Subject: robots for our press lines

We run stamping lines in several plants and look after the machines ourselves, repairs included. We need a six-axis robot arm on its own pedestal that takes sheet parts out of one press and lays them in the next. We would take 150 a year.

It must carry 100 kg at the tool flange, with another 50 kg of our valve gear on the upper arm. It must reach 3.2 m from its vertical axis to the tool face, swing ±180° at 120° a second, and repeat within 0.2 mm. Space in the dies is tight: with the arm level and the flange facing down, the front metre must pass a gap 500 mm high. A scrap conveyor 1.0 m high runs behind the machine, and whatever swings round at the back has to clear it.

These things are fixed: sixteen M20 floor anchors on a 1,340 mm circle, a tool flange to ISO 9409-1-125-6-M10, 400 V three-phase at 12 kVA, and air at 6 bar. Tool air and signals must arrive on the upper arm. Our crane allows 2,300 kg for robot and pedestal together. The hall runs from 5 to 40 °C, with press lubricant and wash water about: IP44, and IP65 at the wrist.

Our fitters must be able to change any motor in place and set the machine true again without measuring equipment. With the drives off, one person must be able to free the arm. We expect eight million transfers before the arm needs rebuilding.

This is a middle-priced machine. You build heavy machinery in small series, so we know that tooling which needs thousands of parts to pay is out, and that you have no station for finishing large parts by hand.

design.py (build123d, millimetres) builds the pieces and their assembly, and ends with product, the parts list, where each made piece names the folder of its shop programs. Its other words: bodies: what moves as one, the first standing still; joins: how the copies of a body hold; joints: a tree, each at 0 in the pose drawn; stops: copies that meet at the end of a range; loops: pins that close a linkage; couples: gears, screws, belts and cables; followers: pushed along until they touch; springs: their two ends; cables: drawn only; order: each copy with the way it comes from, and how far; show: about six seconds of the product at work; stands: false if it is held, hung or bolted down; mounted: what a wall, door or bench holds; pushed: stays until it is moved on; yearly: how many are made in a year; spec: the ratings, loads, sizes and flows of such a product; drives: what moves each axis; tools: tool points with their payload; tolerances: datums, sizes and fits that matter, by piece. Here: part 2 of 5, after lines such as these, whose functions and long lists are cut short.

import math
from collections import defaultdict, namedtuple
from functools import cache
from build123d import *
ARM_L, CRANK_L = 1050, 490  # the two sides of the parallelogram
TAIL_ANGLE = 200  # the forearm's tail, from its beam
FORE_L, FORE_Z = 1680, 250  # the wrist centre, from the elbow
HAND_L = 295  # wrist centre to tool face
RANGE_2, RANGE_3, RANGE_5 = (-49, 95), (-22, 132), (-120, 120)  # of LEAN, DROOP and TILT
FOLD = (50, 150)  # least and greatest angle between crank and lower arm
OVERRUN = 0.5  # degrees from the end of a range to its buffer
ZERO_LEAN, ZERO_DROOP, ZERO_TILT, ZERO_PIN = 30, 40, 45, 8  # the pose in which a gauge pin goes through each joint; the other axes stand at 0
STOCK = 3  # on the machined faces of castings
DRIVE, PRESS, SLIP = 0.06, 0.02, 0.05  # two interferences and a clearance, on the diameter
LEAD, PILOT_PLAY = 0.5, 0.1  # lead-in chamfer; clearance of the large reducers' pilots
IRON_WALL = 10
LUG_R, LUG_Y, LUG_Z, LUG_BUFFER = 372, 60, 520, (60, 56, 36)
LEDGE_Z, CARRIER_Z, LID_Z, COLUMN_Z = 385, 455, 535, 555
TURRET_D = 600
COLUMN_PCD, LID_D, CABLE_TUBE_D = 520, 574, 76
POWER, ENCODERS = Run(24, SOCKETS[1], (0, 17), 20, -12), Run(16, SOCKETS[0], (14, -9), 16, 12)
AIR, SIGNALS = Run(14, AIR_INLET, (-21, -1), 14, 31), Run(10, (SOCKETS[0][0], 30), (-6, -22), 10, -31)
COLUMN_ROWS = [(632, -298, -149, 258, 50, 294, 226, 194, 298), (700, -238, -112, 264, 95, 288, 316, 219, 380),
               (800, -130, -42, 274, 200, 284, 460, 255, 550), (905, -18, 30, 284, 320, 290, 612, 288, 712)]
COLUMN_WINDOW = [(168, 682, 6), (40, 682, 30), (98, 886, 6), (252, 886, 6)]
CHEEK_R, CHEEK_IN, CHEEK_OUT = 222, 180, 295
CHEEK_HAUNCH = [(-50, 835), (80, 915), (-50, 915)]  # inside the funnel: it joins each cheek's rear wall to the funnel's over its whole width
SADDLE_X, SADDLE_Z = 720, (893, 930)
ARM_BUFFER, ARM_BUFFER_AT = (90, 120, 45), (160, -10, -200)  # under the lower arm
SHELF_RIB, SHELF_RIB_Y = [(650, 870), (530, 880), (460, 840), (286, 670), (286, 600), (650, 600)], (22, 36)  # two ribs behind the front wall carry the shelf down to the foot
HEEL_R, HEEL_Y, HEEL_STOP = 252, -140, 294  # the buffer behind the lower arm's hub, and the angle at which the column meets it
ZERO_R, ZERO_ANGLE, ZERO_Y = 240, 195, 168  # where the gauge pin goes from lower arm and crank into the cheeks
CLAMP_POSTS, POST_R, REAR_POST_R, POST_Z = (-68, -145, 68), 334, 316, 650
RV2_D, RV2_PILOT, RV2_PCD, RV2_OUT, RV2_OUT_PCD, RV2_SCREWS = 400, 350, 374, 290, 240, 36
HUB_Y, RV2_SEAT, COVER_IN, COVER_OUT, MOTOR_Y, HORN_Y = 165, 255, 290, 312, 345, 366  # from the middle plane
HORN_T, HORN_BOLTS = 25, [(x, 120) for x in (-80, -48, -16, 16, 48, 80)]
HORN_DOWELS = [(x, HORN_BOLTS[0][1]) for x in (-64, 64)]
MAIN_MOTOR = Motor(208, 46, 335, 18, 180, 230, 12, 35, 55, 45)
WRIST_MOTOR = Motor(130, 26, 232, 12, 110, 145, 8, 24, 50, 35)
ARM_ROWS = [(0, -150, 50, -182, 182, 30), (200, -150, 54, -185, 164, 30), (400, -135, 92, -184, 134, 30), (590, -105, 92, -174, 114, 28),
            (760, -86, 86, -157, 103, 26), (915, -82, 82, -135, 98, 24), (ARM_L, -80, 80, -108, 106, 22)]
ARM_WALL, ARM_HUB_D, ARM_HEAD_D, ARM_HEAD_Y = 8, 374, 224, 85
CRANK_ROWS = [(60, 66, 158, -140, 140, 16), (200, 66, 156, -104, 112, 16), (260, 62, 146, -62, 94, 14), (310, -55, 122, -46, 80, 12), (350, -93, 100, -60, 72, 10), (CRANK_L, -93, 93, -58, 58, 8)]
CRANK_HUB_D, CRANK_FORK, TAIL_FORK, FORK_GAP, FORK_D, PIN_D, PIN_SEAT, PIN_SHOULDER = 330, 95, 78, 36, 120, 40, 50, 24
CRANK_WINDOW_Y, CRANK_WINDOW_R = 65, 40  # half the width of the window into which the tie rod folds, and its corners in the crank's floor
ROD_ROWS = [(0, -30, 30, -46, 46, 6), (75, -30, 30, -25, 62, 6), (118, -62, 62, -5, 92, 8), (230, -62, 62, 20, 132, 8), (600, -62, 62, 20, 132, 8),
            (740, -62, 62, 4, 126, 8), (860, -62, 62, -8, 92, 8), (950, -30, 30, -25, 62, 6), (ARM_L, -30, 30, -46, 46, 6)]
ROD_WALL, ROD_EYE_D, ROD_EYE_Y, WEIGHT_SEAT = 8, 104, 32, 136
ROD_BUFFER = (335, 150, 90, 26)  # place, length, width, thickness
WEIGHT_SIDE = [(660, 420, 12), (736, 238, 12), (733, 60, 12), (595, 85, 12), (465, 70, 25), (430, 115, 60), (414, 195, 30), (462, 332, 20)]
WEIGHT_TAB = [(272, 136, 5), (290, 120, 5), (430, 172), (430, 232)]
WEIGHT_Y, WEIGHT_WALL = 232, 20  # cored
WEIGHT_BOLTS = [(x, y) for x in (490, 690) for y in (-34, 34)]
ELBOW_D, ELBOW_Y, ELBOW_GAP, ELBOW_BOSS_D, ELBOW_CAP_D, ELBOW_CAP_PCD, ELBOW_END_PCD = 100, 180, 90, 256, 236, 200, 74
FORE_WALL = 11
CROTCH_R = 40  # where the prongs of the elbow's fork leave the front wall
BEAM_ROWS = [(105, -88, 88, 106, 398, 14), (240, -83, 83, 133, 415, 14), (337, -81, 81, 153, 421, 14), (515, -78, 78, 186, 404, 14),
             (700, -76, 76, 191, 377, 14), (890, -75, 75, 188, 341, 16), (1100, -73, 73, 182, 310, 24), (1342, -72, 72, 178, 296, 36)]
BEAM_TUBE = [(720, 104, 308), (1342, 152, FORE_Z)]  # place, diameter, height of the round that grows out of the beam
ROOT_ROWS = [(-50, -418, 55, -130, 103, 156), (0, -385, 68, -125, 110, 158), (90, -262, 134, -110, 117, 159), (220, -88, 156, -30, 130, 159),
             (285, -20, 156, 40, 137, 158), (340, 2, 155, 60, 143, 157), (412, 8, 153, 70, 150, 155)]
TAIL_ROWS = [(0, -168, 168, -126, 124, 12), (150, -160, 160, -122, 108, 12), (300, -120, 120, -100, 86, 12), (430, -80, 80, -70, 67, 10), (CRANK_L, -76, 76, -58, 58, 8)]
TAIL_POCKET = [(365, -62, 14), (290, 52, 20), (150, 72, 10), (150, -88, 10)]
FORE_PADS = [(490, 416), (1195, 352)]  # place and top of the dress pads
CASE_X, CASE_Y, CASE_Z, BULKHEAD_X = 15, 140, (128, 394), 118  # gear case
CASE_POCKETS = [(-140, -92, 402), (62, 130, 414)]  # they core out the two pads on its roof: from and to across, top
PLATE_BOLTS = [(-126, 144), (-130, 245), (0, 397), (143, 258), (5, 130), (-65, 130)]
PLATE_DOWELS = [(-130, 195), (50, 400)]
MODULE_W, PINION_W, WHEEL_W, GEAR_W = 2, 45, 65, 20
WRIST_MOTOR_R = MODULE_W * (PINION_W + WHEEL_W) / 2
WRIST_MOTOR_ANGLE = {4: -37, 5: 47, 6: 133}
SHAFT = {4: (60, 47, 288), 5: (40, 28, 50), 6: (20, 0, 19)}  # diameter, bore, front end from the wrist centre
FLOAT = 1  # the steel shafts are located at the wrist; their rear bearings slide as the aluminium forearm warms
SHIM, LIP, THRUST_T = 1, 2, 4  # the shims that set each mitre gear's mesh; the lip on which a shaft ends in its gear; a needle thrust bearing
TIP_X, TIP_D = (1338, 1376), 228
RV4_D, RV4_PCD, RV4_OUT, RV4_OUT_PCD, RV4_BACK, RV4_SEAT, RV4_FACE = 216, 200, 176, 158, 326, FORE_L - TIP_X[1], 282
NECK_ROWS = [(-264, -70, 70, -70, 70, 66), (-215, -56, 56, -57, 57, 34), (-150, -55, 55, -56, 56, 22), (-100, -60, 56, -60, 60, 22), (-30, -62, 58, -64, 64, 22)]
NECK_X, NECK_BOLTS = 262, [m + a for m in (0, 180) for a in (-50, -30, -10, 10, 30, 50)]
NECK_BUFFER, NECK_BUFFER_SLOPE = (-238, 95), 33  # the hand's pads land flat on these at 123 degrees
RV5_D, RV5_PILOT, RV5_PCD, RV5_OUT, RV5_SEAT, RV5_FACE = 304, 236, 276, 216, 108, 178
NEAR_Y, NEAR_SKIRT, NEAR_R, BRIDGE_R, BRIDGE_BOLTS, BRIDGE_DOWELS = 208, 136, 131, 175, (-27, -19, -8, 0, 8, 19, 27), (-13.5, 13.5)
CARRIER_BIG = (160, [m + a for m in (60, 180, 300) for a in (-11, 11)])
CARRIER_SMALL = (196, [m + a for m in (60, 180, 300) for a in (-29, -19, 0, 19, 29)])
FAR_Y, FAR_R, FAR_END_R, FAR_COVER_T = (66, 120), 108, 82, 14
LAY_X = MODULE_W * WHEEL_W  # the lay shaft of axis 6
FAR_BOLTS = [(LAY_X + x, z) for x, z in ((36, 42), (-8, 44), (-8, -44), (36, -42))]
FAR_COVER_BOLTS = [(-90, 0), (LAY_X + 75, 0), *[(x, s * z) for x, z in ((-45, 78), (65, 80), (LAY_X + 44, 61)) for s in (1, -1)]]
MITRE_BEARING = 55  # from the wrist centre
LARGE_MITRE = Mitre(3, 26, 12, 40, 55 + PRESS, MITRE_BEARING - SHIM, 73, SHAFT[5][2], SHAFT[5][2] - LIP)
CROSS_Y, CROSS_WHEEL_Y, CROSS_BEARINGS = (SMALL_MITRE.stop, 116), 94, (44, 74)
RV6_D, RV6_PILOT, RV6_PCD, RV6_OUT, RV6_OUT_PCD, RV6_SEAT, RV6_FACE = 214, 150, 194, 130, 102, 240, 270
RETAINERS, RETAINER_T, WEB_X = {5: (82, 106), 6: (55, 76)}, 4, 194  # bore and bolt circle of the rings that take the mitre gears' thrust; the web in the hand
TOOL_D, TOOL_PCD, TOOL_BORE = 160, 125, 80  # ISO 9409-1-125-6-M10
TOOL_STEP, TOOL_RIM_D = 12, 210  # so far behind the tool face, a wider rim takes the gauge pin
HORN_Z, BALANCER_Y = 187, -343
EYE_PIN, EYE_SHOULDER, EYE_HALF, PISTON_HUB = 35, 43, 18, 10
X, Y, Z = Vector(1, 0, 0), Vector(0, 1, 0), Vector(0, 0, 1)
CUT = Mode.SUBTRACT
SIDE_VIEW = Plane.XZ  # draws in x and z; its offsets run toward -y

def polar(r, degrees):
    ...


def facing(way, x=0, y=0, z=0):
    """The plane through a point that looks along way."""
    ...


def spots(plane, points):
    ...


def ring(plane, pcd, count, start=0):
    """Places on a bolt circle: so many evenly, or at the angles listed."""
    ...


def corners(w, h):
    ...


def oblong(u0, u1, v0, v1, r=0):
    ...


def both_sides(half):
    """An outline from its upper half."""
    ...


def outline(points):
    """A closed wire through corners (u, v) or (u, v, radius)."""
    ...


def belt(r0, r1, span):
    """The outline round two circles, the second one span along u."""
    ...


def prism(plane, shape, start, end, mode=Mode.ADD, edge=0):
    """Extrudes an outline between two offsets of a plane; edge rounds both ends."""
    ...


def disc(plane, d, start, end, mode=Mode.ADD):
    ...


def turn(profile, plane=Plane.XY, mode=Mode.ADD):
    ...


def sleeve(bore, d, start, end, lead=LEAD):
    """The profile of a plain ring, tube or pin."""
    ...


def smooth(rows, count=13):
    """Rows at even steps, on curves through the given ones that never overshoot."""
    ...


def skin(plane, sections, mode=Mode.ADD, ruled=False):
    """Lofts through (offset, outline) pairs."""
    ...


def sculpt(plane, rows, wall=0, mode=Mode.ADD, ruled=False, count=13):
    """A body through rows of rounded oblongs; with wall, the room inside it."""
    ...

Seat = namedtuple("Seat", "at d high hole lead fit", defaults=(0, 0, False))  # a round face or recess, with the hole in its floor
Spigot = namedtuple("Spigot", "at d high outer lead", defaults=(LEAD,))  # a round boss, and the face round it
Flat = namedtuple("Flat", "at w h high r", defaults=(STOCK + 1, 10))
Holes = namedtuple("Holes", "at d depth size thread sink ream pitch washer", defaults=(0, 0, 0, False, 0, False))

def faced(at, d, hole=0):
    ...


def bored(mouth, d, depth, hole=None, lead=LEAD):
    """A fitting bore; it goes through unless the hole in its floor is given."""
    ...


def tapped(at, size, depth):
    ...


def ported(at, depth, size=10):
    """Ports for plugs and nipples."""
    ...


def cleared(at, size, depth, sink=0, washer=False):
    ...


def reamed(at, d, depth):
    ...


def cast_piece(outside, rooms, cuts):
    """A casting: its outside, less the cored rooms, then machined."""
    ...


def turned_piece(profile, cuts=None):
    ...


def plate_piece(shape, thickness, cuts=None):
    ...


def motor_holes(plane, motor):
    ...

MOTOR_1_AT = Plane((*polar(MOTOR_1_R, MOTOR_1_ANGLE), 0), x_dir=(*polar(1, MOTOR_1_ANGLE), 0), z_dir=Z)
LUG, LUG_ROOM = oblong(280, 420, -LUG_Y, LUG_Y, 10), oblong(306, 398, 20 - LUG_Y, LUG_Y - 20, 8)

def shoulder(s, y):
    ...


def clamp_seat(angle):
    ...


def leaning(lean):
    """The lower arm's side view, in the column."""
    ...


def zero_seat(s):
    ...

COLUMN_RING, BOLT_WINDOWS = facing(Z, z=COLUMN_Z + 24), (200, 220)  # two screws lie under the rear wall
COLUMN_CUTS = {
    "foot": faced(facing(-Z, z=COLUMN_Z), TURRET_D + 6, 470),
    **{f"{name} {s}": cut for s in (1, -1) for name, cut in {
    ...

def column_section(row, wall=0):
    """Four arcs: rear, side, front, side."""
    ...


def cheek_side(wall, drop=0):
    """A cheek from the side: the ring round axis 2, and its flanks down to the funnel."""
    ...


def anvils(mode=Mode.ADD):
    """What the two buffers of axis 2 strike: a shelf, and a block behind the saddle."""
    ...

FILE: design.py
@cache
def column_outside():
    with BuildPart() as column:
        turn([(0, COLUMN_Z - STOCK), (TURRET_D, COLUMN_Z - STOCK), (TURRET_D, COLUMN_ROWS[0][0] + 4), (0, COLUMN_ROWS[0][0] + 4)])
        skin(Plane.XY, [column_section(row) for row in smooth(COLUMN_ROWS, 7)])
        prism(Plane.XY, both_sides([(590, 270), (640, 270, 10), (SADDLE_X + 1, 232, 20)]), *SADDLE_Z, edge=4)
        for s in (1, -1):
            skin(SIDE_VIEW, [(s * y, cheek_side(less, -2 * less)) for y, less in ((CHEEK_IN + 4, 0), (CHEEK_OUT - 8, 0), (CHEEK_OUT - 2, 2), (CHEEK_OUT, 7))], ruled=True)
            skin(Plane.XY, [(z, outline([(600, s * inner), (x, s * inner, 5), (x, s * 232, 12), (flank, s * 284, 8), (600, s * 284)]))
                            for z, x, flank, inner in ((SADDLE_Z[1] - 8, SADDLE_X, 626, 150), (960, SADDLE_X, 650, 176), (1010, SADDLE_X - 2, 668, CHEEK_IN), (1200, 668, 660, CHEEK_IN))], ruled=True)
            disc(zero_seat(s), 32, -10, 0)
        anvils()
        prism(Plane.XY, LUG, COLUMN_Z + 1, 606, edge=4)
        for angle in CLAMP_POSTS:
            prism(clamp_seat(angle), oblong(-20, 20, -18, 44, 5), COLUMN_Z + 4 - POST_Z, 0)
            prism(Plane(clamp_seat(angle).origin, clamp_seat(angle).x_dir, clamp_seat(angle).y_dir), [(16, 6), (44, 88), (16, 88)], 2, 44)  # its gusset
        prism(Plane.YZ.rotated((0, 0, -96)), oblong(-50, 50, 598, 630, 4), 285, TURRET_D / 2 + 2)  # pad for the rating plate
    return column.part


@cache
def column_rooms():
    with BuildPart() as funnel:
        turn([(0, COLUMN_Z - 25), (476, COLUMN_Z - 25), (476, COLUMN_Z + 27), (TURRET_D - 17, COLUMN_Z + 27, 5), (TURRET_D - 17, COLUMN_ROWS[0][0] - 2), (0, COLUMN_ROWS[0][0] - 2)])
        rows = [(COLUMN_ROWS[0][0] - 6, *COLUMN_ROWS[0][1:]), *COLUMN_ROWS[1:-1], (COLUMN_ROWS[-1][0] + 2, *COLUMN_ROWS[-1][1:])]
        skin(Plane.XY, [column_section(row, IRON_WALL - 1) for row in smooth(rows, 7)])
        anvils(CUT)
        for s in (1, -1):
            prism(SIDE_VIEW, CHEEK_HAUNCH, s * (CHEEK_IN + 4), s * CHEEK_OUT, CUT)
            prism(SIDE_VIEW, SHELF_RIB, *[s * y for y in SHELF_RIB_Y], CUT)
    with BuildPart() as bay:
        prism(MOTOR_1_AT, oblong(-110, 110, -110, 110, 24), COLUMN_Z - 20, 940)
        prism(Plane.XY, oblong(-222, 120, -150, 125, 30), 670, 945)
    rooms = [funnel.part, bay.part]
    for s in (1, -1):
        with BuildPart() as cheek:
            prism(SIDE_VIEW, cheek_side(14, 14), -s * (CHEEK_IN - 2), -s * (CHEEK_OUT - 22))
            prism(Plane.XY, oblong(588, 760, *sorted((s * 150, s * (CHEEK_IN + 14)))), 850, 1200, CUT)
            skin(Plane.XY, [(z, outline([(570, s * (CHEEK_IN + 12)), (x, s * (CHEEK_IN + 12)), (x, s * 226), (flank, s * 270), (570, s * 270)]))
                            for z, x, flank in ((SADDLE_Z[0] + 11, SADDLE_X - 12, 612), (1010, SADDLE_X - 14, 656), (1110, 680, 654))], ruled=True)
            disc(shoulder(s, 0), 2 * CHEEK_R - 6, 0, CHEEK_OUT, CUT)
            disc(zero_seat(s), 32, -100, 0, CUT)
        with BuildPart() as mouth:
            disc(shoulder(s, 0), RV2_D + 10, CHEEK_IN - 15, RV2_SEAT - 30)
        with BuildPart() as window:
            prism(Plane.YZ, [(s * y, z, r) for y, z, r in COLUMN_WINDOW], 200, SADDLE_X + 15)
        rooms += [cheek.part, mouth.part, window.part]
    with BuildPart() as lug:
        prism(Plane.XY, LUG_ROOM, COLUMN_Z - 20, 592)
    with BuildPart() as port:
        prism(Plane.YZ.rotated((0, 0, -88)), oblong(-28, 28, 566, 592, 4), 284, 315)  # lets water out of the foot
        for at in ring(Plane.XY, COLUMN_PCD, BOLT_WINDOWS):
            disc(at, 32, 610, 740)
        for angle in CLAMP_POSTS[::2]:
            prism(Plane.YZ.rotated((0, 0, angle)), oblong(-32, 32, POST_Z + 2, POST_Z + 30, 12), 250, POST_R - 10)
        prism(SIDE_VIEW, [(580, SADDLE_Z[1] + 1), (SADDLE_X + 6, SADDLE_Z[1] - 24), (SADDLE_X + 6, SADDLE_Z[1] + 20), (580, SADDLE_Z[1] + 20)], -100, 154)  # leaves the arm's buffer its stroke
        (x, y, z), (length, width, thickness) = ARM_BUFFER_AT, ARM_BUFFER
        front, floor = x + length / 2 + 6, z - thickness
        prism(leaning(RANGE_2[1] + OVERRUN), [(x - length, floor), (front, floor), (front + 100, floor + 84), (x - length, floor + 84)], -y - width / 2 - 10, -y + width / 2 + 10)  # and lands here
    return [*rooms, lug.part, *port.solids()]


def make_column():
    return cast_piece(column_outside(), column_rooms(), COLUMN_CUTS)


# The shoulder cover is drawn along z, with its heights from the robot's middle plane.
COVER_CUTS = {
    "back": faced(facing(-Z, z=COVER_IN), RV2_D + 12, 320),
    "rim": Spigot(facing(-Z, z=COVER_OUT + 1), RV2_D - PILOT_PLAY, COVER_OUT + 1 - COVER_IN, RV2_D + 44),
    "horn face": Flat(facing(Z, 0, HORN_BOLTS[0][1], HORN_Y), 220, 44),
    "motor face": Flat(facing(Z, 0, -8, MOTOR_Y), 250, 230, HORN_Y - MOTOR_Y + STOCK),
    "pilot": bored(facing(Z, z=MOTOR_Y), MAIN_MOTOR.pilot, 6, 100),
    "screws": cleared(ring(facing(Z, z=COVER_OUT), RV2_PCD, RV2_SCREWS, 5), 10, COVER_OUT - COVER_IN, 12, washer=True),
    "motor": tapped(motor_holes(facing(Z, z=MOTOR_Y), MAIN_MOTOR), 12, 21),
    "horn": tapped(spots(facing(Z, z=HORN_Y), HORN_BOLTS), 12, 32),
    "dowels": reamed(spots(facing(Z, z=HORN_Y), HORN_DOWELS), 10, 16),
    "grease": ported(spots(facing(Z, z=COVER_OUT + 5), [(-135, 55), (0, -140)]), 17),  # fill and drain
}


@cache
def shoulder_cover_outside():
    with BuildPart() as cover:
        turn([(0, COVER_IN - STOCK), (RV2_D + 5.6, COVER_IN - STOCK), (RV2_D + 5, COVER_OUT), (344, COVER_OUT), (330, COVER_OUT + 5), (200, COVER_OUT + 5), (0, COVER_OUT + 5)])
        skin(Plane.XY, [(z, outline(oblong(-w, w, -w, w + 25, 12))) for z, w in ((COVER_OUT, 109), (MOTOR_Y + STOCK, 107))], ruled=True)
        skin(Plane.XY, [(z, outline(oblong(-95 - g, 95 + g, 104 - g, 131 + g, 8))) for z, g in ((MOTOR_Y, 0.8), (HORN_Y + STOCK, 0))], ruled=True)
        turn([(0, COVER_IN - 10), (324, COVER_IN - 10), (320, COVER_IN + 14, 4), (190, COVER_IN + 14), (160, MOTOR_Y - 18), (104, MOTOR_Y - 18), (100, HORN_Y), (0, HORN_Y)], mode=CUT)
    return cover.part


def make_shoulder_cover():
    return cast_piece(shoulder_cover_outside(), [], COVER_CUTS)


# ================================================================ lower arm, crank, tie rod, counterweight
def hub_cuts(s):
    """The seat on a shoulder reducer's carrier."""
    face = facing(Y * s, y=s * (HUB_Y + 5))
    return {"hub face": faced(face, RV2_OUT + 50, RV2_OUT), "hub pilot": bored(face, RV2_OUT, 5, 180), "carrier": tapped(ring(face.offset(-5), RV2_OUT_PCD, 18), 16, 34)}


ARM_PAD = facing(Y, 490, 95, 35)  # for the dress pack
CLEAT_SEAT, CLEAT_BOLTS, CLEAT_T = facing(-X, -180, -75, -58), [(-16, 28), (16, 28)], 14
CLEAT_ROW, ARM_EARTH = -23, Plane((-ARM_HUB_D / 2 - 3, 22, -35), x_dir=-Y, z_dir=-X)
DUCT, DUCT_SIZE = Plane((800, -6, 150)).rotated((0, 25, 0)), (144, 96, 22)  # the harness leaves the lower arm here: the opening's length, width and corners
HUB_BEARING_Y = 62  # a thin ball bearing ties the two hubs together, so that both reducers share every tilting load
ARM_BUFFER_SEAT, ARM_BUFFER_BOLTS = facing(-Z, *ARM_BUFFER_AT), [(0, -30), (0, 30)]
HEEL = SIDE_VIEW.rotated((0, 90 - RANGE_2[0] + OVERRUN - HEEL_STOP, 0))  # its x runs along the face of the rear buffer
HEEL_SEAT = Plane(HEEL.from_local_coords((HEEL_R, -LUG_BUFFER[2], -HEEL_Y)), x_dir=Y, z_dir=HEEL.y_dir)
FOLD_SEAT = facing(Z, 164, -28, 175)  # of the buffer that the crank meets
ANVIL_Z = CRANK_L * math.sin(math.radians(FOLD[1] + OVERRUN)) + ROD_ROWS[3][3] - ROD_BUFFER[3]  # what the tie rod's buffer meets
ANVIL_X, ANVIL_Y = (-70, -12), (-44, 40)


def zero_hole(s, link_angle):
    x, z = polar(ZERO_R, ZERO_ANGLE - link_angle)
    return facing(Y * s, x, s * ZERO_Y, z)


def duct_outline(wall):
    length, width, r = DUCT_SIZE
    return [(*at, r + wall) for at in corners(length + 2 * wall, width + 2 * wall)]


ARM_CUTS = {
    **hub_cuts(-1),
    **{f"head {s}": faced(facing(Y * s, ARM_L, s * ARM_HEAD_Y), 170, ELBOW_D) for s in (1, -1)},
    "elbow": bored(facing(-Y, ARM_L, -ARM_HEAD_Y), ELBOW_D, 2 * ARM_HEAD_Y + 4),
    "tooling": Holes([at for side in (ARM_PAD, facing(-Y, 490, -145, 35)) for at in spots(side, corners(200, 60))], 8.5, 60),
    "cleat": tapped(spots(CLEAT_SEAT, CLEAT_BOLTS), 8, 14),
    "earth": tapped([ARM_EARTH], 8, 20),
    "spigot end": faced(facing(Y, y=HUB_BEARING_Y + 28), 250, 216),
    "spigot": Spigot(facing(Y, y=HUB_BEARING_Y), 240 + DRIVE, 28, 262),
    "buffers": tapped([*spots(ARM_BUFFER_SEAT, ARM_BUFFER_BOLTS), HEEL_SEAT, FOLD_SEAT], 10, 28),
    "zero": reamed([zero_hole(-1, 90 - ZERO_LEAN)], ZERO_PIN, 2 * (ZERO_Y + HEEL_Y) + 3),
}


@cache
def lower_arm_outside():
    with BuildPart() as arm:
        sculpt(Plane.YZ, ARM_ROWS)
        turn([(0, -56), (ARM_HUB_D, -56, 12), (ARM_HUB_D, 156, 14), (RV2_OUT + 36, 158), (RV2_OUT + 30, HUB_Y + 5 + STOCK), (0, HUB_Y + 5 + STOCK)], SIDE_VIEW)
        turn(both_sides([(0, ARM_HEAD_Y + STOCK), (150, ARM_HEAD_Y + STOCK), (156, 82), (ARM_HEAD_D, 82, 12)]), facing(-Y, ARM_L))
        prism(ARM_PAD, oblong(-120, 120, -46, 150, 16), -9, 0)
        prism(CLEAT_SEAT, oblong(-28, 28, 12, 40, 8), -30, 0)
        disc(ARM_EARTH, 24, -14, 0)
        turn([(0, 40), (256, 40), (256, HUB_BEARING_Y + STOCK), (246, HUB_BEARING_Y + STOCK), (246, HUB_BEARING_Y + 28 + STOCK), (0, HUB_BEARING_Y + 28 + STOCK)], facing(Y))
        prism(DUCT, duct_outline(9), -100, 0)
        prism(ARM_BUFFER_SEAT, [(*at, 6) for at in corners(ARM_BUFFER[0] + 6, ARM_BUFFER[1] + 4)], -45, 0)
        prism(HEEL, [(140, -LUG_BUFFER[2]), (HEEL_R + 30, -LUG_BUFFER[2]), (HEEL_R + 30, -68, 12), (105, -148)], -2 * HEEL_Y - ZERO_Y, ZERO_Y)
        prism(FOLD_SEAT, oblong(-34, 34, -32, 32, 6), -20, 0)
        prism(Plane.XY, oblong(*ANVIL_X, *ANVIL_Y, 8), 150, ANVIL_Z)
    return arm.part


@cache
def lower_arm_rooms():
    with BuildPart() as room:
        sculpt(Plane.YZ, ARM_ROWS, ARM_WALL)
        turn([(0, -110), (216, -110), (216, -44), (ARM_HUB_D - 20, -44, 12), (ARM_HUB_D - 20, HUB_Y - 28, 10), (180, HUB_Y - 28), (180, HUB_Y + 30), (0, HUB_Y + 30)], SIDE_VIEW)
        turn(sleeve(0, ARM_HEAD_D - 20, -68, 68, 10), facing(-Y, ARM_L))
        disc(facing(-Y, ARM_L), ELBOW_D + 36, -100, 100, CUT)
        prism(facing(Z, ARM_L), oblong(-12, 12, -36, 36, 10), 0, ARM_HEAD_D / 2, CUT)  # this web feeds the sleeve as it freezes
        prism(Plane.XY, oblong(625, 765, -42, 42, 40), -205, -100)  # windows: underneath, on top and behind
        prism(DUCT, duct_outline(0), -110, 5)
        prism(Plane.YZ, oblong(-120, -30, -70, 60, 25), -215, -80)
        prism(CLEAT_SEAT, oblong(-30, 30, 12, 42, 8), -30, 0, CUT)
    return [room.part]


def make_lower_arm():
    return cast_piece(lower_arm_outside(), lower_arm_rooms(), ARM_CUTS)


def fork_cuts(x, z, half):
    return {**{f"prong {s}": faced(facing(Y * s, x, s * half, z), 80, PIN_SEAT) for s in (1, -1)},
            **{f"pin {s}": bored(facing(Y * s, x, s * half, z), PIN_SEAT, half - FORK_GAP + 2) for s in (1, -1)}}


CRANK_ZERO = zero_hole(1, TAIL_ANGLE - ZERO_DROOP)
FOLDED, FOLD_PAD = SIDE_VIEW.rotated((0, FOLD[0] - OVERRUN, 0)), (FOLD_SEAT.origin.X, FOLD_SEAT.origin.Z + LUG_BUFFER[2])  # the pad that lands on the lower arm's buffer
CRANK_CUTS = {**hub_cuts(1), **fork_cuts(CRANK_L, 0, CRANK_FORK), "hub bearing": bored(facing(-Y, y=HUB_BEARING_Y - 1), 300, 28 + 2 * FLOAT, 286), "zero": reamed([CRANK_ZERO], ZERO_PIN, 29)}


def fork_end(at, half):
    """The round end of a fork, with a boss on each prong."""
    turn(both_sides([(0, half + STOCK), (66, half + STOCK), (70, half - 1), (FORK_D, half - 1, 5)]), at)


@cache
def crank_outside():
    with BuildPart() as crank:
        sculpt(Plane.YZ, CRANK_ROWS, count=29)
        turn([(0, 61), (CRANK_HUB_D, 61, 5), (CRANK_HUB_D, HUB_Y + 5 + STOCK, 4), (0, HUB_Y + 5 + STOCK)], facing(Y))
        fork_end(facing(Y, CRANK_L), CRANK_FORK)
        prism(CRANK_ZERO, oblong(-18, 18, -18, 55, 14), -26, 0)
        x, z = FOLD_PAD
        prism(FOLDED, [(x - 30, z), (x + 70, z), (x + 70, z + 14), (x + 10, z + 72), (x - 30, z + 20)], -75, 56)
    return crank.part


@cache
def crank_rooms():
    with BuildPart() as room:
        sculpt(Plane.YZ, CRANK_ROWS, IRON_WALL + 1, count=29)
        split(bisect_by=Plane.YZ.offset(CRANK_L - 92), keep=Keep.BOTTOM)
        disc(facing(Y), CRANK_HUB_D - 30, HUB_Y - 28, HUB_Y, CUT)
        disc(facing(Y), CRANK_HUB_D, 40, 100, CUT)
        turn([(0, 40), (286, 40), (286, 98), (CRANK_HUB_D - 26, 106), (CRANK_HUB_D - 26, HUB_Y - 27, 8), (180, HUB_Y - 27), (180, HUB_Y + 30), (0, HUB_Y + 30)], facing(Y))
    with BuildPart() as gap:
        prism(Plane.XY, oblong(CRANK_L - 80, CRANK_L + 80, -FORK_GAP - 14, FORK_GAP + 14, 10), -100, 100)
        prism(SIDE_VIEW, [(CRANK_L - 62, 4, 8), (CRANK_L - 112, -27), (CRANK_L - 112, -110), (CRANK_L - 62, -110)], -CRANK_WINDOW_Y, CRANK_WINDOW_Y)  # the tie rod folds into this
        prism(Plane.XY, both_sides([(CRANK_L - 154, CRANK_WINDOW_Y, CRANK_WINDOW_R), (CRANK_L - 100, CRANK_WINDOW_Y)]), -110, -27)
    return [room.part, gap.part]


def make_crank():
    return cast_piece(crank_outside(), crank_rooms(), CRANK_CUTS)


BUFFER_SEAT = facing(-Z, ROD_BUFFER[0], 0, ROD_ROWS[3][3])
ROD_CUTS = {
    "weight seat": Flat(facing(Z, 580, 0, WEIGHT_SEAT), 320, 130),
    **{f"{name} {x} {s}": cut for x in (0, ARM_L) for s in (1, -1) for name, cut in {
        "eye": faced(facing(Y * s, x, s * ROD_EYE_Y), ROD_EYE_D + 6, 68), "bearing": bored(facing(Y * s, x, s * ROD_EYE_Y), 68 - 2 * PRESS, 27, 58)}.items()},
    **{f"spacer {x}": bored(facing(Y, x, 5), 58, 11, lead=0) for x in (0, ARM_L)},
    "weight": cleared([facing(-Z, x, y, 0) for x, y in WEIGHT_BOLTS], 16, WEIGHT_SEAT, 38),
    "tooling": Holes([facing(Y * s, x, s * ROD_ROWS[3][2], 108) for s in (1, -1) for x in range(530, 651, 40)], 8.5, 14),
    "buffer": tapped(spots(BUFFER_SEAT, [(-45, 0), (45, 0)]), 8, 22),
}


@cache
def tie_rod_outside():
    with BuildPart() as rod:
        sculpt(Plane.YZ, ROD_ROWS, ruled=True)
        for x in (0, ARM_L):
            turn(sleeve(0, ROD_EYE_D, -ROD_EYE_Y - STOCK, ROD_EYE_Y + STOCK, 4), facing(Y, x))
        prism(Plane.XY, oblong(435, 725, -53, 53, 10), 110, WEIGHT_SEAT + STOCK)
    return rod.part


@cache
def tie_rod_rooms():
    with BuildPart() as room:
        sculpt(Plane.YZ, ROD_ROWS[1:-1], ROD_WALL, ruled=True)
        prism(Plane.XY, oblong(530, 650, -35, 35, 25), 90, WEIGHT_SEAT + 25)
        for x in (170, 800):
            disc(facing(Z, x), 50, -30, 50)
        for x, y in WEIGHT_BOLTS:
            prism(Plane.XY, oblong(x - 19, x + 19, *sorted((y * 0.45, y * 2.4)), 14), -10, 150, CUT)
        prism(BUFFER_SEAT, oblong(-60, 60, -13, 13, 10), -18, 0, CUT)
    with BuildPart() as eyes:
        for x in (0, ARM_L):
            disc(facing(Y, x), 58 - 2 * STOCK, -60, 60)
    return [room.part, *eyes.solids()]


def make_tie_rod():
    return cast_piece(tie_rod_outside(), tie_rod_rooms(), ROD_CUTS)


WEIGHT_CUTS = {"seat": Flat(facing(-Z, 580, 0, WEIGHT_SEAT), 400, 132, STOCK + 1, 32), "screws": tapped([facing(-Z, x, y, WEIGHT_SEAT) for x, y in WEIGHT_BOLTS], 16, 30),
               "eye bolt": tapped([facing(X, 736, 0, 195)], 20, 32)}


@cache
def counterweight_outside():
    with BuildPart() as weight:
        prism(SIDE_VIEW, WEIGHT_SIDE, -WEIGHT_Y, WEIGHT_Y, edge=9)
        prism(SIDE_VIEW, WEIGHT_TAB, -140, 140, edge=4)
    return weight.part


@cache
def counterweight_rooms():
    with BuildPart() as room:
        prism(SIDE_VIEW, outline([p[:2] for p in WEIGHT_SIDE]).offset_2d(-WEIGHT_WALL), WEIGHT_WALL - WEIGHT_Y, WEIGHT_Y - WEIGHT_WALL)
        prism(Plane.YZ, oblong(-67 - WEIGHT_WALL, 67 + WEIGHT_WALL, 0, WEIGHT_SEAT + WEIGHT_WALL, 12), 400, 760, CUT)
        prism(Plane.XY, oblong(525, 655, -42, 42, 25), 100, 200)
    with BuildPart() as notch:
        prism(SIDE_VIEW, [(250, 30), (760, 30), (760, WEIGHT_SEAT - STOCK), (425, WEIGHT_SEAT - STOCK), (415, 150), (325, 150), (325, 190), (250, 190)], -67, 67)
    return [room.part, notch.part]


def make_counterweight():
    return cast_piece(counterweight_outside(), counterweight_rooms(), WEIGHT_CUTS)


def pin_profile(half):
    """A rod pin: its head lies on one prong, its shoulder on the bearings."""
    return [(0, -half - 6), (60, -half - 6, 1), (60, -half, LEAD), (PIN_SEAT + DRIVE, -half), (PIN_SEAT + DRIVE, -PIN_SHOULDER, 1),
            (PIN_D + PRESS, -PIN_SHOULDER), (PIN_D + PRESS, half - 9, 1), (0, half - 9)]


def pin_cuts(half):
    return {"cap": tapped(ring(facing(Z, z=half - 9), 24, 3), 8, 18)}


def pin_cap_profile(half):
    return [(PIN_D + SLIP, PIN_SHOULDER, LEAD), (PIN_SEAT - PRESS, PIN_SHOULDER, 1), (PIN_SEAT - PRESS, half + 0.5),
            (60, half + 0.5), (60, half + 3, 1), (0, half + 3), (0, half - 7), (PIN_D + SLIP, half - 7)]


def pin_cap_cuts(half):
    return {"screws": cleared(ring(facing(Z, z=half + 3), 24, 3), 8, 10)}


# Between the inner rings; its length is matched to set their preload, and its rib centres it in the eye until the pin is in
ROD_SPACER = both_sides([(PIN_D + 0.2, 5, 1), (PIN_SEAT, 5), (PIN_SEAT, 2), (57.5, 2, LEAD)])


def make_rod_spacer():
    return turned_piece(ROD_SPACER)


def make_crank_pin():
    return turned_piece(pin_profile(CRANK_FORK), pin_cuts(CRANK_FORK))


def make_tail_pin():
    return turned_piece(pin_profile(TAIL_FORK), pin_cuts(TAIL_FORK))


def make_crank_pin_cap():
    return turned_piece(pin_cap_profile(CRANK_FORK), pin_cap_cuts(CRANK_FORK))


def make_tail_pin_cap():
    return turned_piece(pin_cap_profile(TAIL_FORK), pin_cap_cuts(TAIL_FORK))


# ================================================================ elbow
ELBOW_PILOT = 50  # centres the cone pin and the end plate, on which the seals run
ELBOW_END = [(45, ELBOW_Y - 6), (ELBOW_PILOT, ELBOW_Y - 6), (ELBOW_PILOT, ELBOW_Y - 0.5, LEAD), (ELBOW_D + PRESS, ELBOW_Y - 0.5, 1)]
ELBOW_COLLAR = [(ELBOW_D + PRESS, ELBOW_Y - 32), (120, ELBOW_Y - 32, 1), (120, ARM_HEAD_Y, 1), (ELBOW_D + DRIVE, ARM_HEAD_Y)]  # the shaft is pressed in up to it
ELBOW_SHAFT = [*ELBOW_END, *ELBOW_COLLAR, (ELBOW_D + DRIVE, -ARM_HEAD_Y), (ELBOW_D + PRESS, -ARM_HEAD_Y - 2), *both_sides(ELBOW_END)[len(ELBOW_END):]]
ELBOW_SHAFT_CUTS = {f"end {s}": tapped(ring(facing(Z * s, z=s * (ELBOW_Y - 0.5)), ELBOW_END_PCD, 8), 12, 24) for s in (1, -1)}
ELBOW_SPACER = sleeve(ELBOW_D + 0.2, 120, 0, ELBOW_Y - 32 - ARM_HEAD_Y, 1)  # its length is matched to set the preload
ELBOW_CAP = [(140, 0, 1), (ELBOW_CAP_D, 0, 1), (ELBOW_CAP_D, 16, 3), (166, 16), (160, 24, 1), (124, 24, 1), (124, 13), (140, 13)]
ELBOW_CAP_CUTS = {"screws": cleared(ring(facing(Z, z=16), ELBOW_CAP_PCD, 12), 10, 16, 5)}
PIN_END = EYE_HALF - 0.5  # short of the bearing, so that the end screw clamps its inner ring
END_PILOT = [(0, -5), (ELBOW_PILOT - SLIP, -5, LEAD), (ELBOW_PILOT - SLIP, 0)]
CONE_L = -BALANCER_Y - ELBOW_Y  # from the shaft's end to the middle of the balancer
CONE_PIN = [*END_PILOT, (120, 0, 1), (120, 36, 2), (110, 38), (102, 72), (52, 112), (EYE_SHOULDER, CONE_L - EYE_HALF), (EYE_PIN, CONE_L - EYE_HALF), (EYE_PIN, CONE_L + PIN_END, 1), (0, CONE_L + PIN_END)]
CONE_PIN_CUTS = {"screws": cleared(ring(facing(Z, z=112), ELBOW_END_PCD, 8), 12, 112, 62), "end": tapped([facing(Z, z=CONE_L + PIN_END)], 12, 28)}
END_PLATE = [*END_PILOT, (120, 0, 1), (120, 26, 1), (0, 26)]
END_PLATE_CUTS = {"screws": cleared(ring(facing(Z, z=26), ELBOW_END_PCD, 8), 12, 26, 11)}
EYE_WASHER = [(13.5, 0), (EYE_SHOULDER, 0, LEAD), (EYE_SHOULDER, 5), (58, 7), (58, 16, 2), (20, 16, LEAD), (20, 11), (13.5, 11)]


def make_elbow_shaft():
    return turned_piece(ELBOW_SHAFT, ELBOW_SHAFT_CUTS)


def make_elbow_spacer():
    return turned_piece(ELBOW_SPACER)


def make_elbow_cap():
    return turned_piece(ELBOW_CAP, ELBOW_CAP_CUTS)


def make_cone_pin():
    return turned_piece(CONE_PIN, CONE_PIN_CUTS)


def make_elbow_end_plate():
    return turned_piece(END_PLATE, END_PLATE_CUTS)


def make_eye_washer():
    return turned_piece(EYE_WASHER)


# ================================================================ forearm
TAIL_AT = polar(CRANK_L, TAIL_ANGLE)
TAIL_WAY = Plane.YZ.rotated((0, -TAIL_ANGLE, 0))
TAIL_SIDE = SIDE_VIEW.rotated((0, -TAIL_ANGLE, 0))
MOTOR_BAY = (-144, 200, 114, 460)
OUTLET_SEAT, OUTLET_BOLTS = facing(Z, 75, -118, 424), [(-44, 0), (44, 0)]
CLAMP_SEAT, CLAMP_BOLTS = facing(Z, -283, 0, 96), [(0, -72), (0, 72)]
SPLITTER_PORTS = {POWER: (-50, 34), ENCODERS: (-26, 34), AIR: (-29, 58), SIGNALS: (-51, 58)}
FITTINGS, FITTING_L, FITTING_STEM, AIR_BORE = [(-176, 408), (-176, 380), (-176, 356)], 44, 38, 8  # tool power, air and signals


def on_axis_4(way, x):
    return facing(way, x, 0, FORE_Z)


FOREARM_CUTS = {
    **{f"{name} {s}": cut for s in (1, -1) for name, cut in {
        "boss": faced(facing(Y * s, y=s * ELBOW_Y), ELBOW_BOSS_D + 6, 150),
        "bearing": bored(facing(Y * s, y=s * ELBOW_Y), 150 - DRIVE, 32, 140),
        "seal": bored(facing(Y * s, y=s * (ELBOW_Y - 32)), 140, ELBOW_Y - 30 - ELBOW_GAP, lead=0),
        "cap": tapped(ring(facing(Y * s, y=s * ELBOW_Y), ELBOW_CAP_PCD, 12), 10, 22)}.items()},
    **fork_cuts(*TAIL_AT, TAIL_FORK),
    "case face": Flat(facing(-X, CASE_X, sum(MOTOR_BAY[:2]) / 2, sum(MOTOR_BAY[2:]) / 2), MOTOR_BAY[1] - MOTOR_BAY[0] - 2, MOTOR_BAY[3] - MOTOR_BAY[2] - 2, STOCK + 1, 31.5),
    "shaft bearing": bored(on_axis_4(-X, BULKHEAD_X - 6), 95, 18 + FLOAT, 80, 0),
    "shaft seal": bored(on_axis_4(-X, BULKHEAD_X + 12), 80, 16, lead=0),
    "tip face": faced(on_axis_4(X, TIP_X[1]), TIP_D + 6),
    "tip pilot": bored(on_axis_4(X, TIP_X[1]), RV4_OUT, RV4_BACK - RV4_SEAT + 2, 124),
    "tip back": Spigot(on_axis_4(-X, TIP_X[0]), RV4_PCD - 22, STOCK, TIP_D + 6, 0),
    "tip dowel": reamed(ring(on_axis_4(X, TIP_X[1]), RV4_PCD, 1), 8, 14),
    "reducer": cleared(ring(on_axis_4(-X, TIP_X[0]), RV4_PCD, 12, 15), 10, TIP_X[1] - TIP_X[0], washer=True),
    "plate": tapped([facing(-X, CASE_X, y, z) for y, z in PLATE_BOLTS], 8, 18),
    "dowels": reamed([facing(-X, CASE_X, y, z) for y, z in PLATE_DOWELS], 8, 14),
    "pads": tapped([facing(Z, x, y, z) for x, z in FORE_PADS for y in (-24, 24)] + [facing(Z, x, 112, 436) for x in (60, 135)], 8, 12),
    "outlet": tapped(spots(OUTLET_SEAT, OUTLET_BOLTS), 6, 12),
    "clamp": tapped(spots(CLAMP_SEAT, CLAMP_BOLTS), 8, 20),
}


def root_section(row, wall=0):
    z, rear, narrow, knee, front, wide = row
    return z, outline(both_sides([(rear + 2 * wall, narrow - wall, 12), (knee, wide - wall, 120), (front - wall, wide - wall, 12)]))


def beam_tube(wall=0):
    skin(Plane.YZ, [(x, Pos(0, z) * Wire.make_circle(d / 2 - wall)) for x, d, z in BEAM_TUBE])


@cache
def forearm_outside():
    with BuildPart() as arm:
        sculpt(Plane.YZ, BEAM_ROWS)
        beam_tube()
        turn([(0, TIP_X[0] - STOCK), (TIP_D, TIP_X[0] - STOCK, 5), (TIP_D, TIP_X[1] + STOCK), (0, TIP_X[1] + STOCK)], on_axis_4(X, 0))
        skin(Plane.XY, [root_section(row) for row in smooth(ROOT_ROWS)])
        sculpt(TAIL_WAY, TAIL_ROWS)
        turn(sleeve(0, ELBOW_BOSS_D, -ELBOW_Y - STOCK, ELBOW_Y + STOCK, 6), SIDE_VIEW)
        fork_end(facing(Y, TAIL_AT[0], 0, TAIL_AT[1]), TAIL_FORK)
        for x, z in FORE_PADS:
            skin(Plane.XY, [(z - drop, outline(oblong(x - 17 - g, x + 17 + g, -38 - g, 38 + g, 8))) for drop, g in ((48, 8), (0, 0))], ruled=True)
        prism(OUTLET_SEAT, oblong(-58, 72, -28, 28, 6), -20, 0)
        prism(Plane.XY, oblong(40, 165, 50, 140, 14), 402, 436, edge=4)
        prism(CLAMP_SEAT, oblong(-20, 20, -88, 88, 8), -42, 0)
    return arm.part

@cache
def forearm_rooms():
    with BuildPart() as beam:
        sculpt(Plane.YZ, BEAM_ROWS, FORE_WALL)
        beam_tube(FORE_WALL)
        split(bisect_by=Plane.YZ.offset(BULKHEAD_X + 26))
        disc(on_axis_4(X, 0), 124, TIP_X[0] - 20, TIP_X[1])
        prism(facing(Z, FORE_PADS[1][0], 0, FORE_PADS[1][1]), oblong(-13, 13, -33, 33, 6), -70, -20)  # the front dress pad is cored
    with BuildPart() as case:
        prism(Plane.YZ, oblong(6 - CASE_Y, CASE_Y, *CASE_Z, 30), 0, BULKHEAD_X - 6)
        for y0, y1, top in CASE_POCKETS:
            prism(Plane.YZ, oblong(y0, y1, CASE_Z[1] - 44, top, 8), 52, BULKHEAD_X + 14)
        for y, z in PLATE_BOLTS + PLATE_DOWELS:
            disc(facing(X, 0, y, z), 26 if abs(y) < CASE_Y else 22, -1, BULKHEAD_X, CUT)
        prism(Plane.YZ, oblong(*MOTOR_BAY, 32), -260, CASE_X - STOCK)
        prism(Plane.YZ, oblong(-200, MOTOR_BAY[0] + 2, 338, 450), -20, CASE_X + 2)
    with BuildPart() as root:
        skin(Plane.XY, [root_section(row, FORE_WALL + 2) for row in smooth(ROOT_ROWS[:3], 5)])
        sculpt(TAIL_WAY, [*TAIL_ROWS[:3], (400, -88, 88, -76, 71, 10)], FORE_WALL + 2)
        prism(Plane.XY, oblong(-110, 102, -144, 144, 20), 80, MOTOR_BAY[2] - FORE_WALL)
        disc(facing(Y, z=-8), ELBOW_BOSS_D - 2 * FORE_WALL - 16, -148, 148)
        prism(Plane.XY, oblong(42, 100, -142, 142, 20), 80, CASE_Z[0] - FORE_WALL)
        for s in (1, -1):
            disc(SIDE_VIEW, 176, s * ELBOW_GAP, s * ELBOW_Y, CUT)
            for angle in (20, 140, 260):
                prism(SIDE_VIEW.rotated((0, angle, 0)), oblong(0, ELBOW_BOSS_D / 2, -6, 6), s * ELBOW_GAP, s * ELBOW_Y, CUT)  # ribs
            prism(TAIL_SIDE, outline(TAIL_POCKET).offset_2d(FORE_WALL), s * ELBOW_GAP, s * ELBOW_Y, CUT)
    with BuildPart() as mouth:  # where the lower arm and the tie rod swing
        prism(SIDE_VIEW, [(-100, -20), (-312, -120, 20), (-312, -170), (-388, -260), (90, -260), (90, 100), (0, 100)], -ELBOW_GAP - 0.5, ELBOW_GAP + 0.5)
        prism(Plane.YZ, oblong(-ELBOW_GAP - 0.5, ELBOW_GAP + 0.5, -300, 100, CROTCH_R), 80, 190)
        prism(SIDE_VIEW, [(-280, -108), (-352, -140, 20), (-352, -260), (-280, -260)], -66, 66)
        disc(SIDE_VIEW, ARM_HEAD_D + 8, -ELBOW_GAP - 0.5, ELBOW_GAP + 0.5)
        prism(Plane.XY, oblong(-58, CASE_X - STOCK - 0.5, -ELBOW_GAP - 1, ELBOW_GAP + 1), 98, 120)
        prism(Plane.XY, oblong(-212, -85, -85, 5, 25), -80, 130)  # the harness comes up here
        prism(TAIL_SIDE, [(CRANK_L - 62, -100), (CRANK_L + 90, -100), (CRANK_L + 90, 120), (330, 120), (330, 20), (CRANK_L - 62, -30)], -FORK_GAP, FORK_GAP)
    with BuildPart() as pockets:
        for s in (1, -1):
            prism(TAIL_SIDE, TAIL_POCKET, s * (ELBOW_GAP + FORE_WALL), s * (ELBOW_Y + 15))
    return [beam.part, case.part, root.part, mouth.part, *pockets.solids()]


def make_forearm():
    return cast_piece(forearm_outside(), forearm_rooms(), FOREARM_CUTS)


# The motor plate is drawn in the forearm's y and z; the motors stand on its underside.
def wrist_motor_at(axis):
    y, z = polar(WRIST_MOTOR_R, WRIST_MOTOR_ANGLE[axis])
    return y, FORE_Z + z


MOTOR_PLATE_SHAPE = [(-142, 117, 33), (156, 117, 8), (156, 410, 12), (-150, 410, 8), (-160, 424, 8), (-194, 424, 12), (-194, 342, 12), (-142, 342, 3)]
MOTOR_PLATE_CUTS = {
    **{f"motor {a}": bored(facing(-Z, *wrist_motor_at(a)), WRIST_MOTOR.pilot, CASE_X + 0.5) for a in SHAFT},
    "bearing": bored(facing(Z, 0, FORE_Z, CASE_X), 37, 9 + FLOAT, 0),
    "relief": Seat(facing(Z, 0, FORE_Z, CASE_X - 10 - FLOAT), 31, 1),
    "motors": tapped([p for a in SHAFT for p in motor_holes(facing(-Z, *wrist_motor_at(a)), WRIST_MOTOR)], 8, CASE_X + 3),
    "screws": cleared([facing(-Z, y, z) for y, z in PLATE_BOLTS], 8, CASE_X, 9),
    "oil": ported([facing(-Z, -35, 150), facing(-Z, -85, 235)], CASE_X + 4),  # the gear case is an oil bath: drain, and fill and level
    "fittings": tapped([facing(-Z, y, z) for y, z in FITTINGS], 12, CASE_X + 4),
    "dowels": reamed([facing(-Z, y, z) for y, z in PLATE_DOWELS], 8, CASE_X + 3),
}


def make_motor_plate():
    return plate_piece(MOTOR_PLATE_SHAPE, CASE_X, MOTOR_PLATE_CUTS)


# ================================================================ wrist
def neck_buffer_seat(s):
    x, z = polar(1, s * NECK_BUFFER_SLOPE)
    return facing(Vector(x, 0, z), NECK_BUFFER[0], 0, s * NECK_BUFFER[1])


def cross_bearing_cuts(x):
    """Two sliding seats for 6204 bearings, with a shoulder between them; the inner one takes the mitre gear's thrust."""
    return {"inner bearing": bored(facing(-Y, x, CROSS_BEARINGS[0] - 1), 47, 15, 41, 0), "outer bearing": bored(facing(Y, x, CROSS_BEARINGS[1] + 14), 47, 14.2, 41)}


def retainer_holes(axis, seat):
    return ring(seat, RETAINERS[axis][1], 4, 45)


WRIST_BODY_CUTS = {
    "flange face": faced(facing(-X, TIP_X[1] + 1 - FORE_L), TIP_D + 6, RV4_D),
    "skirt": Seat(facing(-X, -RV4_FACE - 6), RV4_D + 2, 16, RV4_OUT),
    "flange pilot": bored(facing(-X, -RV4_FACE - 6), RV4_OUT, 6, 90),
    "neck": bored(facing(-X, -RV4_FACE), 90, RV4_FACE - MITRE_BEARING, 84),
    "drum face": faced(facing(-Y, y=-RV5_SEAT), RV5_D + 12, RV5_PILOT),
    "drum pilot": bored(facing(-Y, y=-RV5_SEAT), RV5_PILOT, RV5_SEAT - LARGE_MITRE.end, 90),
    "drum bearing": bored(facing(-Y, y=-LARGE_MITRE.end), 90, LARGE_MITRE.end - MITRE_BEARING, 84),
    "trunnion end": faced(facing(Y, y=CROSS_BEARINGS[1] + 14), 90, 47),
    "trunnion": Spigot(facing(Y, y=FAR_Y[0]), 75 + PRESS, CROSS_BEARINGS[1] + 14 - FAR_Y[0], 120),
    **cross_bearing_cuts(0),
    "screws": cleared(ring(facing(X, -NECK_X), RV4_OUT_PCD, NECK_BOLTS), 8, RV4_FACE - NECK_X),
    "reducer": tapped(ring(facing(-Y, y=-RV5_SEAT), RV5_PCD, 12), 10, 24),
    "buffers": tapped([neck_buffer_seat(s) for s in (1, -1)], 8, 17),
    "retainer": tapped(retainer_holes(5, facing(-Y, y=-LARGE_MITRE.end)), 6, 14),
    "zero": reamed(ring(facing(X, -NECK_X), RV4_PCD, 1, -30), ZERO_PIN, 30),
    "oil": ported([facing(X, 78)], 20),  # body, far cheek and hand are one oil bath
}


@cache
def wrist_body_outside():
    with BuildPart() as body:
        sculpt(Plane.YZ, NECK_ROWS)
        turn([(0, TIP_X[1] - FORE_L - 2), (TIP_D, TIP_X[1] - FORE_L - 2), (TIP_D, -NECK_X, 7), (0, -NECK_X)], Plane.YZ)
        turn([(0, -CROSS_BEARINGS[1] - 14 - STOCK), (81, -CROSS_BEARINGS[1] - 14 - STOCK), (82, -62), (156, -62, 10), (156, 44), (190, 58),
              (RV5_PILOT + 22, 60, 10), (RV5_PILOT + 24, RV5_SEAT - 20, 4), (RV5_D + 6, RV5_SEAT - 20, 4), (RV5_D + 6, RV5_SEAT + STOCK), (0, RV5_SEAT + STOCK)], SIDE_VIEW)
        for s in (1, -1):
            top, low = (neck_buffer_seat(s).from_local_coords((0, s * v, 0)) for v in (24, -46))
            prism(SIDE_VIEW, [(top.X, top.Z), (low.X, low.Z), (low.X, s * 48), (-NECK_X - 10, s * 48), (-NECK_X - 10, top.Z - s * 6)], -30, 30)
    return body.part


@cache
def wrist_body_rooms():
    with BuildPart() as room:
        turn([(0, -110), (41, -110), (41, 1 - CROSS_BEARINGS[0]), (124, 1 - CROSS_BEARINGS[0], 8), (124, 46, 8), (84, 46), (84, 130), (0, 130)], SIDE_VIEW)
        disc(Plane.YZ, 84, -330, -20)
    return [room.part]


def make_wrist_body():
    return cast_piece(wrist_body_outside(), wrist_body_rooms(), WRIST_BODY_CUTS)


NEAR_FACE = facing(-Y, y=-NEAR_Y)
NEAR_CHEEK_CUTS = {
    "skirt": Seat(facing(Y, y=5 - RV5_FACE), RV5_PILOT + 8, 42, RV5_OUT),
    "pilot": bored(facing(Y, y=5 - RV5_FACE), RV5_OUT, 5, 120),
    "bridge": Flat(facing(Y, 170, 8 - RV5_FACE), 70, 240, 40),
    "big": cleared(ring(NEAR_FACE, *CARRIER_BIG), 12, NEAR_Y - RV5_FACE, 15, washer=True),
    "small": cleared(ring(NEAR_FACE, *CARRIER_SMALL), 8, NEAR_Y - RV5_FACE, 10.5, washer=True),
    "hand": cleared(ring(NEAR_FACE, 2 * BRIDGE_R, BRIDGE_BOLTS), 10, 38, 27, washer=True),
    "dowels": reamed(ring(facing(Y, y=8 - RV5_FACE), 2 * BRIDGE_R, BRIDGE_DOWELS), 8, 28),
    "jack": ported(spots(NEAR_FACE, [(84, 0)]), 34),  # a screw here pushes the cheek off its pilot
}


def near_cheek_side(r, reach):
    """Round about axis 5, with a jaw that ends in an arc."""
    p, q = polar(r, 78), polar(reach, math.degrees(math.asin((r * 1.02 - 0.2 * reach) / reach)))
    p2, q2 = (p[0], -p[1]), (q[0], -q[1])
    return Wire([Edge.make_three_point_arc(p, (-r, 0), p2), Edge.make_line(p2, q2), Edge.make_three_point_arc(q2, (reach, 0), q), Edge.make_line(q, p)])


@cache
def near_cheek_outside():
    with BuildPart() as cheek:
        skin(SIDE_VIEW, [(NEAR_SKIRT, near_cheek_side(NEAR_R + 1, 192)), (NEAR_Y - 18, near_cheek_side(NEAR_R - 1, 190)), (NEAR_Y, near_cheek_side(NEAR_R - 17, 174))], ruled=True)
        turn([(236, NEAR_Y + 0.3), (420, NEAR_Y - 24), (420, NEAR_Y + 5), (236, NEAR_Y + 5)], SIDE_VIEW, CUT)
        turn([(0, 130), (RV5_PILOT + 4, 130), (RV5_PILOT + 2, RV5_FACE - 8), (RV5_OUT - 5, RV5_FACE - 8), (RV5_OUT - 6, RV5_FACE - STOCK), (126, RV5_FACE - STOCK), (110, NEAR_Y - 14), (0, NEAR_Y - 14)], SIDE_VIEW, CUT)
    return cheek.part


def make_near_cheek():
    return cast_piece(near_cheek_outside(), [], NEAR_CHEEK_CUTS)


HAND_ROWS = [(89, -46, FAR_Y[0] + STOCK, -62, 62, 14), (130, -52, FAR_Y[0] + STOCK, -88, 88, 24), (168, -84, FAR_Y[0] + STOCK, -98, 98, 36), (RV6_SEAT - 16, -88, FAR_Y[0] + STOCK, -92, 92, 62)]
HAND_PAD_Z = 122
HAND_DRAIN = facing(-Z, 158, 0, -98)
HAND_CUTS = {
    "front": faced(facing(X, RV6_SEAT), RV6_D + 10, RV6_PILOT),
    "pilot": bored(facing(X, RV6_SEAT), RV6_PILOT, 12, 124),
    "far face": Flat(facing(Y, 140, FAR_Y[0]), 148, 220),
    "lay bore": bored(facing(Y, LAY_X, FAR_Y[0]), 62, 26),
    "bridge": Flat(facing(-Y, 166, 8 - RV5_FACE), 70, 220),
    "reducer": tapped(ring(facing(X, RV6_SEAT), RV6_PCD, 12, 15), 8, 21),
    "near cheek": tapped(ring(facing(-Y, y=8 - RV5_FACE), 2 * BRIDGE_R, BRIDGE_BOLTS), 10, 22),
    "far cheek": tapped([facing(Y, x, FAR_Y[0], z) for x, z in FAR_BOLTS], 10, 22),
    "dowels": reamed(ring(facing(-Y, y=8 - RV5_FACE), 2 * BRIDGE_R, BRIDGE_DOWELS), 8, 14),
    "web": faced(facing(X, WEB_X), 96, 62),
    "bearing": bored(facing(X, WEB_X), 62, 16, 56, 0),
    "gear way": bored(facing(X, WEB_X - 16), 56, 10, lead=0),
    "retainer": tapped(retainer_holes(6, facing(X, WEB_X)), 6, 14),
    "pads": tapped([facing(Z * s, 190, y, s * HAND_PAD_Z) for s in (1, -1) for y in (-20, 20)], 8, 12),
    "zero": reamed([facing(X, BRIDGE_R + 15, -RV5_SEAT - 8)], ZERO_PIN, 32),
    "oil": ported([HAND_DRAIN], 24),
}


@cache
def hand_outside():
    with BuildPart() as hand:
        sculpt(Plane.YZ, HAND_ROWS)
        for s in (1, -1):
            prism(SIDE_VIEW, [(84, s * 8), (153, s * 112), (84, s * 112)], -100, 100, CUT)  # clears the neck while a buffer gives
        turn([(0, RV6_SEAT - 24), (RV6_D - 30, RV6_SEAT - 24), (RV6_D + 2, RV6_SEAT - 16), (RV6_D + 2, RV6_SEAT + STOCK), (0, RV6_SEAT + STOCK)], Plane.YZ)
        inner, outer = ([polar(r, a) for a in (-31, 0, 31)] for r in (BRIDGE_R - 13, BRIDGE_R + 15))
        bridge = Wire([Edge.make_three_point_arc(*inner), Edge.make_line(inner[2], outer[2]), Edge.make_three_point_arc(*outer[::-1]), Edge.make_line(outer[0], inner[0])])
        prism(SIDE_VIEW, bridge, 30, RV5_FACE - 8 + STOCK)
        for z in (-45, 45):
            prism(Plane.XY, [(175, -160), (222, -84), (222, -60), (175, -60)], z - 8, z + 8)
        prism(Plane.XY, oblong(166, 222, -34, 34, 26), -HAND_PAD_Z, HAND_PAD_Z)
        disc(HAND_DRAIN, 26, -20, 0)
    return hand.part


@cache
def hand_rooms():
    with BuildPart() as room:
        sculpt(Plane.YZ, [(97, -35, 43, -13, 13, 8), (114, -38, 43, -38, 38, 10), (132, -40, 43, -65, 65, 20), (168, -68, 43, -84, 84, 30), (205, -72, 43, -80, 80, 45)], ruled=True)
        turn([(0, 180), (90, 180), (124, 214), (124, RV6_SEAT + 25), (0, RV6_SEAT + 25)], Plane.YZ)
        turn([(0, WEB_X - 24), (92, WEB_X - 24), (100, WEB_X - 18), (260, WEB_X - 18), (260, WEB_X - 8), (94, WEB_X - 8), (94, WEB_X + STOCK), (0, WEB_X + STOCK)], Plane.YZ, CUT)
        for z in (-65, 65):  # oil ways through the web
            disc(facing(X, 0, -10, z), 22, WEB_X - 24, WEB_X)
    return [room.part]


def make_hand():
    return cast_piece(hand_outside(), hand_rooms(), HAND_CUTS)


FAR_FLOOR = CROSS_BEARINGS[1] + 14
GAUGE_SEAT = facing(-X, -FAR_R - 6, FAR_Y[0] + 17)
FAR_CHEEK_CUTS = {
    "spigot": Spigot(facing(-Y, LAY_X, FAR_Y[0]), 62 - PRESS, FAR_Y[0] - CROSS_BEARINGS[0] + 1, 490),
    "bearing": bored(facing(-Y, y=FAR_Y[0]), 105, 16 + FLOAT / 2, 95),
    "seal": bored(facing(-Y, y=FAR_Y[0] + 16), 95, 10, lead=0),
    "rim": Flat(facing(Y, 54, FAR_Y[1]), 340, 230),
    "floor": faced(facing(Y, LAY_X, FAR_FLOOR), 60, 47),
    **cross_bearing_cuts(LAY_X),
    "hand": cleared([facing(Y, x, FAR_FLOOR + STOCK, z) for x, z in FAR_BOLTS], 10, FAR_FLOOR - FAR_Y[0] + 2 * STOCK, 14, washer=True),
    "cover": tapped([facing(Y, x, FAR_Y[1], z) for x, z in FAR_COVER_BOLTS], 6, 12),
    "gauge": tapped([GAUGE_SEAT], 10, 16),
}


@cache
def far_cheek_outside():
    with BuildPart() as cheek:
        skin(facing(Y), [(FAR_Y[0] - STOCK, belt(FAR_R + 4, FAR_END_R + 1, LAY_X)), (FAR_Y[1] + STOCK, belt(FAR_R - 2, FAR_END_R, LAY_X))], ruled=True)
        disc(facing(Y, LAY_X), 68, CROSS_BEARINGS[0] - 1, FAR_Y[0])
        prism(GAUGE_SEAT, oblong(-16, 16, -20, 20, 5), -15, 0)
    return cheek.part


@cache
def far_cheek_rooms():
    with BuildPart() as room:
        prism(facing(Y), belt(80, 69, LAY_X), FAR_FLOOR + STOCK, FAR_Y[1] + 25)
        disc(facing(Y), 95 - 2 * STOCK, 40, FAR_Y[1])
        disc(facing(Y, LAY_X), 41, 25, FAR_Y[1])
    return [room.part]


def make_far_cheek():
    return cast_piece(far_cheek_outside(), far_cheek_rooms(), FAR_CHEEK_CUTS)


WRIST_COVER_CUTS = {"face": Flat(facing(-Z, 54), 340, 230), "screws": cleared(spots(facing(Z, z=6), FAR_COVER_BOLTS), 6, 6),
                    "oil": ported(spots(facing(Z, z=FAR_COVER_T), [(LAY_X / 2, 52), (LAY_X / 2, -52)]), FAR_COVER_T + 2)}  # fill and drain


@cache
def wrist_cover_outside():
    with BuildPart() as cover:
        skin(Plane.XY, [(z, belt(FAR_R - 2 - less, FAR_END_R - less, LAY_X)) for z, less in ((-STOCK, 0), (7, 0.5), (FAR_COVER_T, 8))], ruled=True)
        skin(Plane.XY, [(z, belt(78 - less, 66 - less, LAY_X)) for z, less in ((-STOCK - 1, 0), (1, 3))], CUT, True)  # shallow, so that the plate feeds the rim
        for x, y in FAR_COVER_BOLTS:
            outward = Vector(x - min(max(x, 0), LAY_X), y).normalized()
            prism(Plane((x, y, 0), outward, Z), belt(6.5, 7, 25), 6, FAR_COVER_T + 1, CUT)
    return cover.part


def make_wrist_cover():
    return cast_piece(wrist_cover_outside(), [], WRIST_COVER_CUTS)


TOOL_FACE = facing(Z, z=HAND_L)
TOOL_FLANGE = [(40, RV6_FACE), (RV6_OUT, RV6_FACE), (RV6_OUT, RV6_FACE - 5, LEAD), (TOOL_RIM_D, RV6_FACE - 5, 2), (TOOL_RIM_D, HAND_L - TOOL_STEP, 2), (TOOL_D, HAND_L - TOOL_STEP), (TOOL_D, HAND_L, 2), (TOOL_BORE, HAND_L, 1), (TOOL_BORE, HAND_L - 8), (40, HAND_L - 8, LEAD)]
TOOL_FLANGE_CUTS = {"carrier": cleared(ring(TOOL_FACE, RV6_OUT_PCD, 12, 15), 10, HAND_L - RV6_FACE, 11), "tool": tapped(ring(TOOL_FACE, TOOL_PCD, 6, 30), 10, 16),
                    "dowel": reamed(ring(TOOL_FACE, TOOL_PCD, 1), 10, 12), "zero": reamed(ring(TOOL_FACE.offset(-TOOL_STEP), RV6_PCD - 10, 1), ZERO_PIN, 33 - TOOL_STEP)}


def make_tool_flange():
    return turned_piece(TOOL_FLANGE, TOOL_FLANGE_CUTS)


# ================================================================ gears and shafts
Gear = namedtuple("Gear", "module teeth bore start end hub_from lip washer_at", defaults=(None, 0, 0))
# All gears run in oil. The wrist's spur gears reach 17.5 m/s, so their flanks are ground after hardening; the routes here grind only the seats
BACKLASH, PINION_HUB = 0.12, 50
LIP_BORE = {20: 16, 40: 28, 60: 52}  # by shaft
PULLER_HOLES = tapped(ring(facing(-Z), 94, 2, 90), 8, GEAR_W + LIP + 3)  # in the wrist's wheels
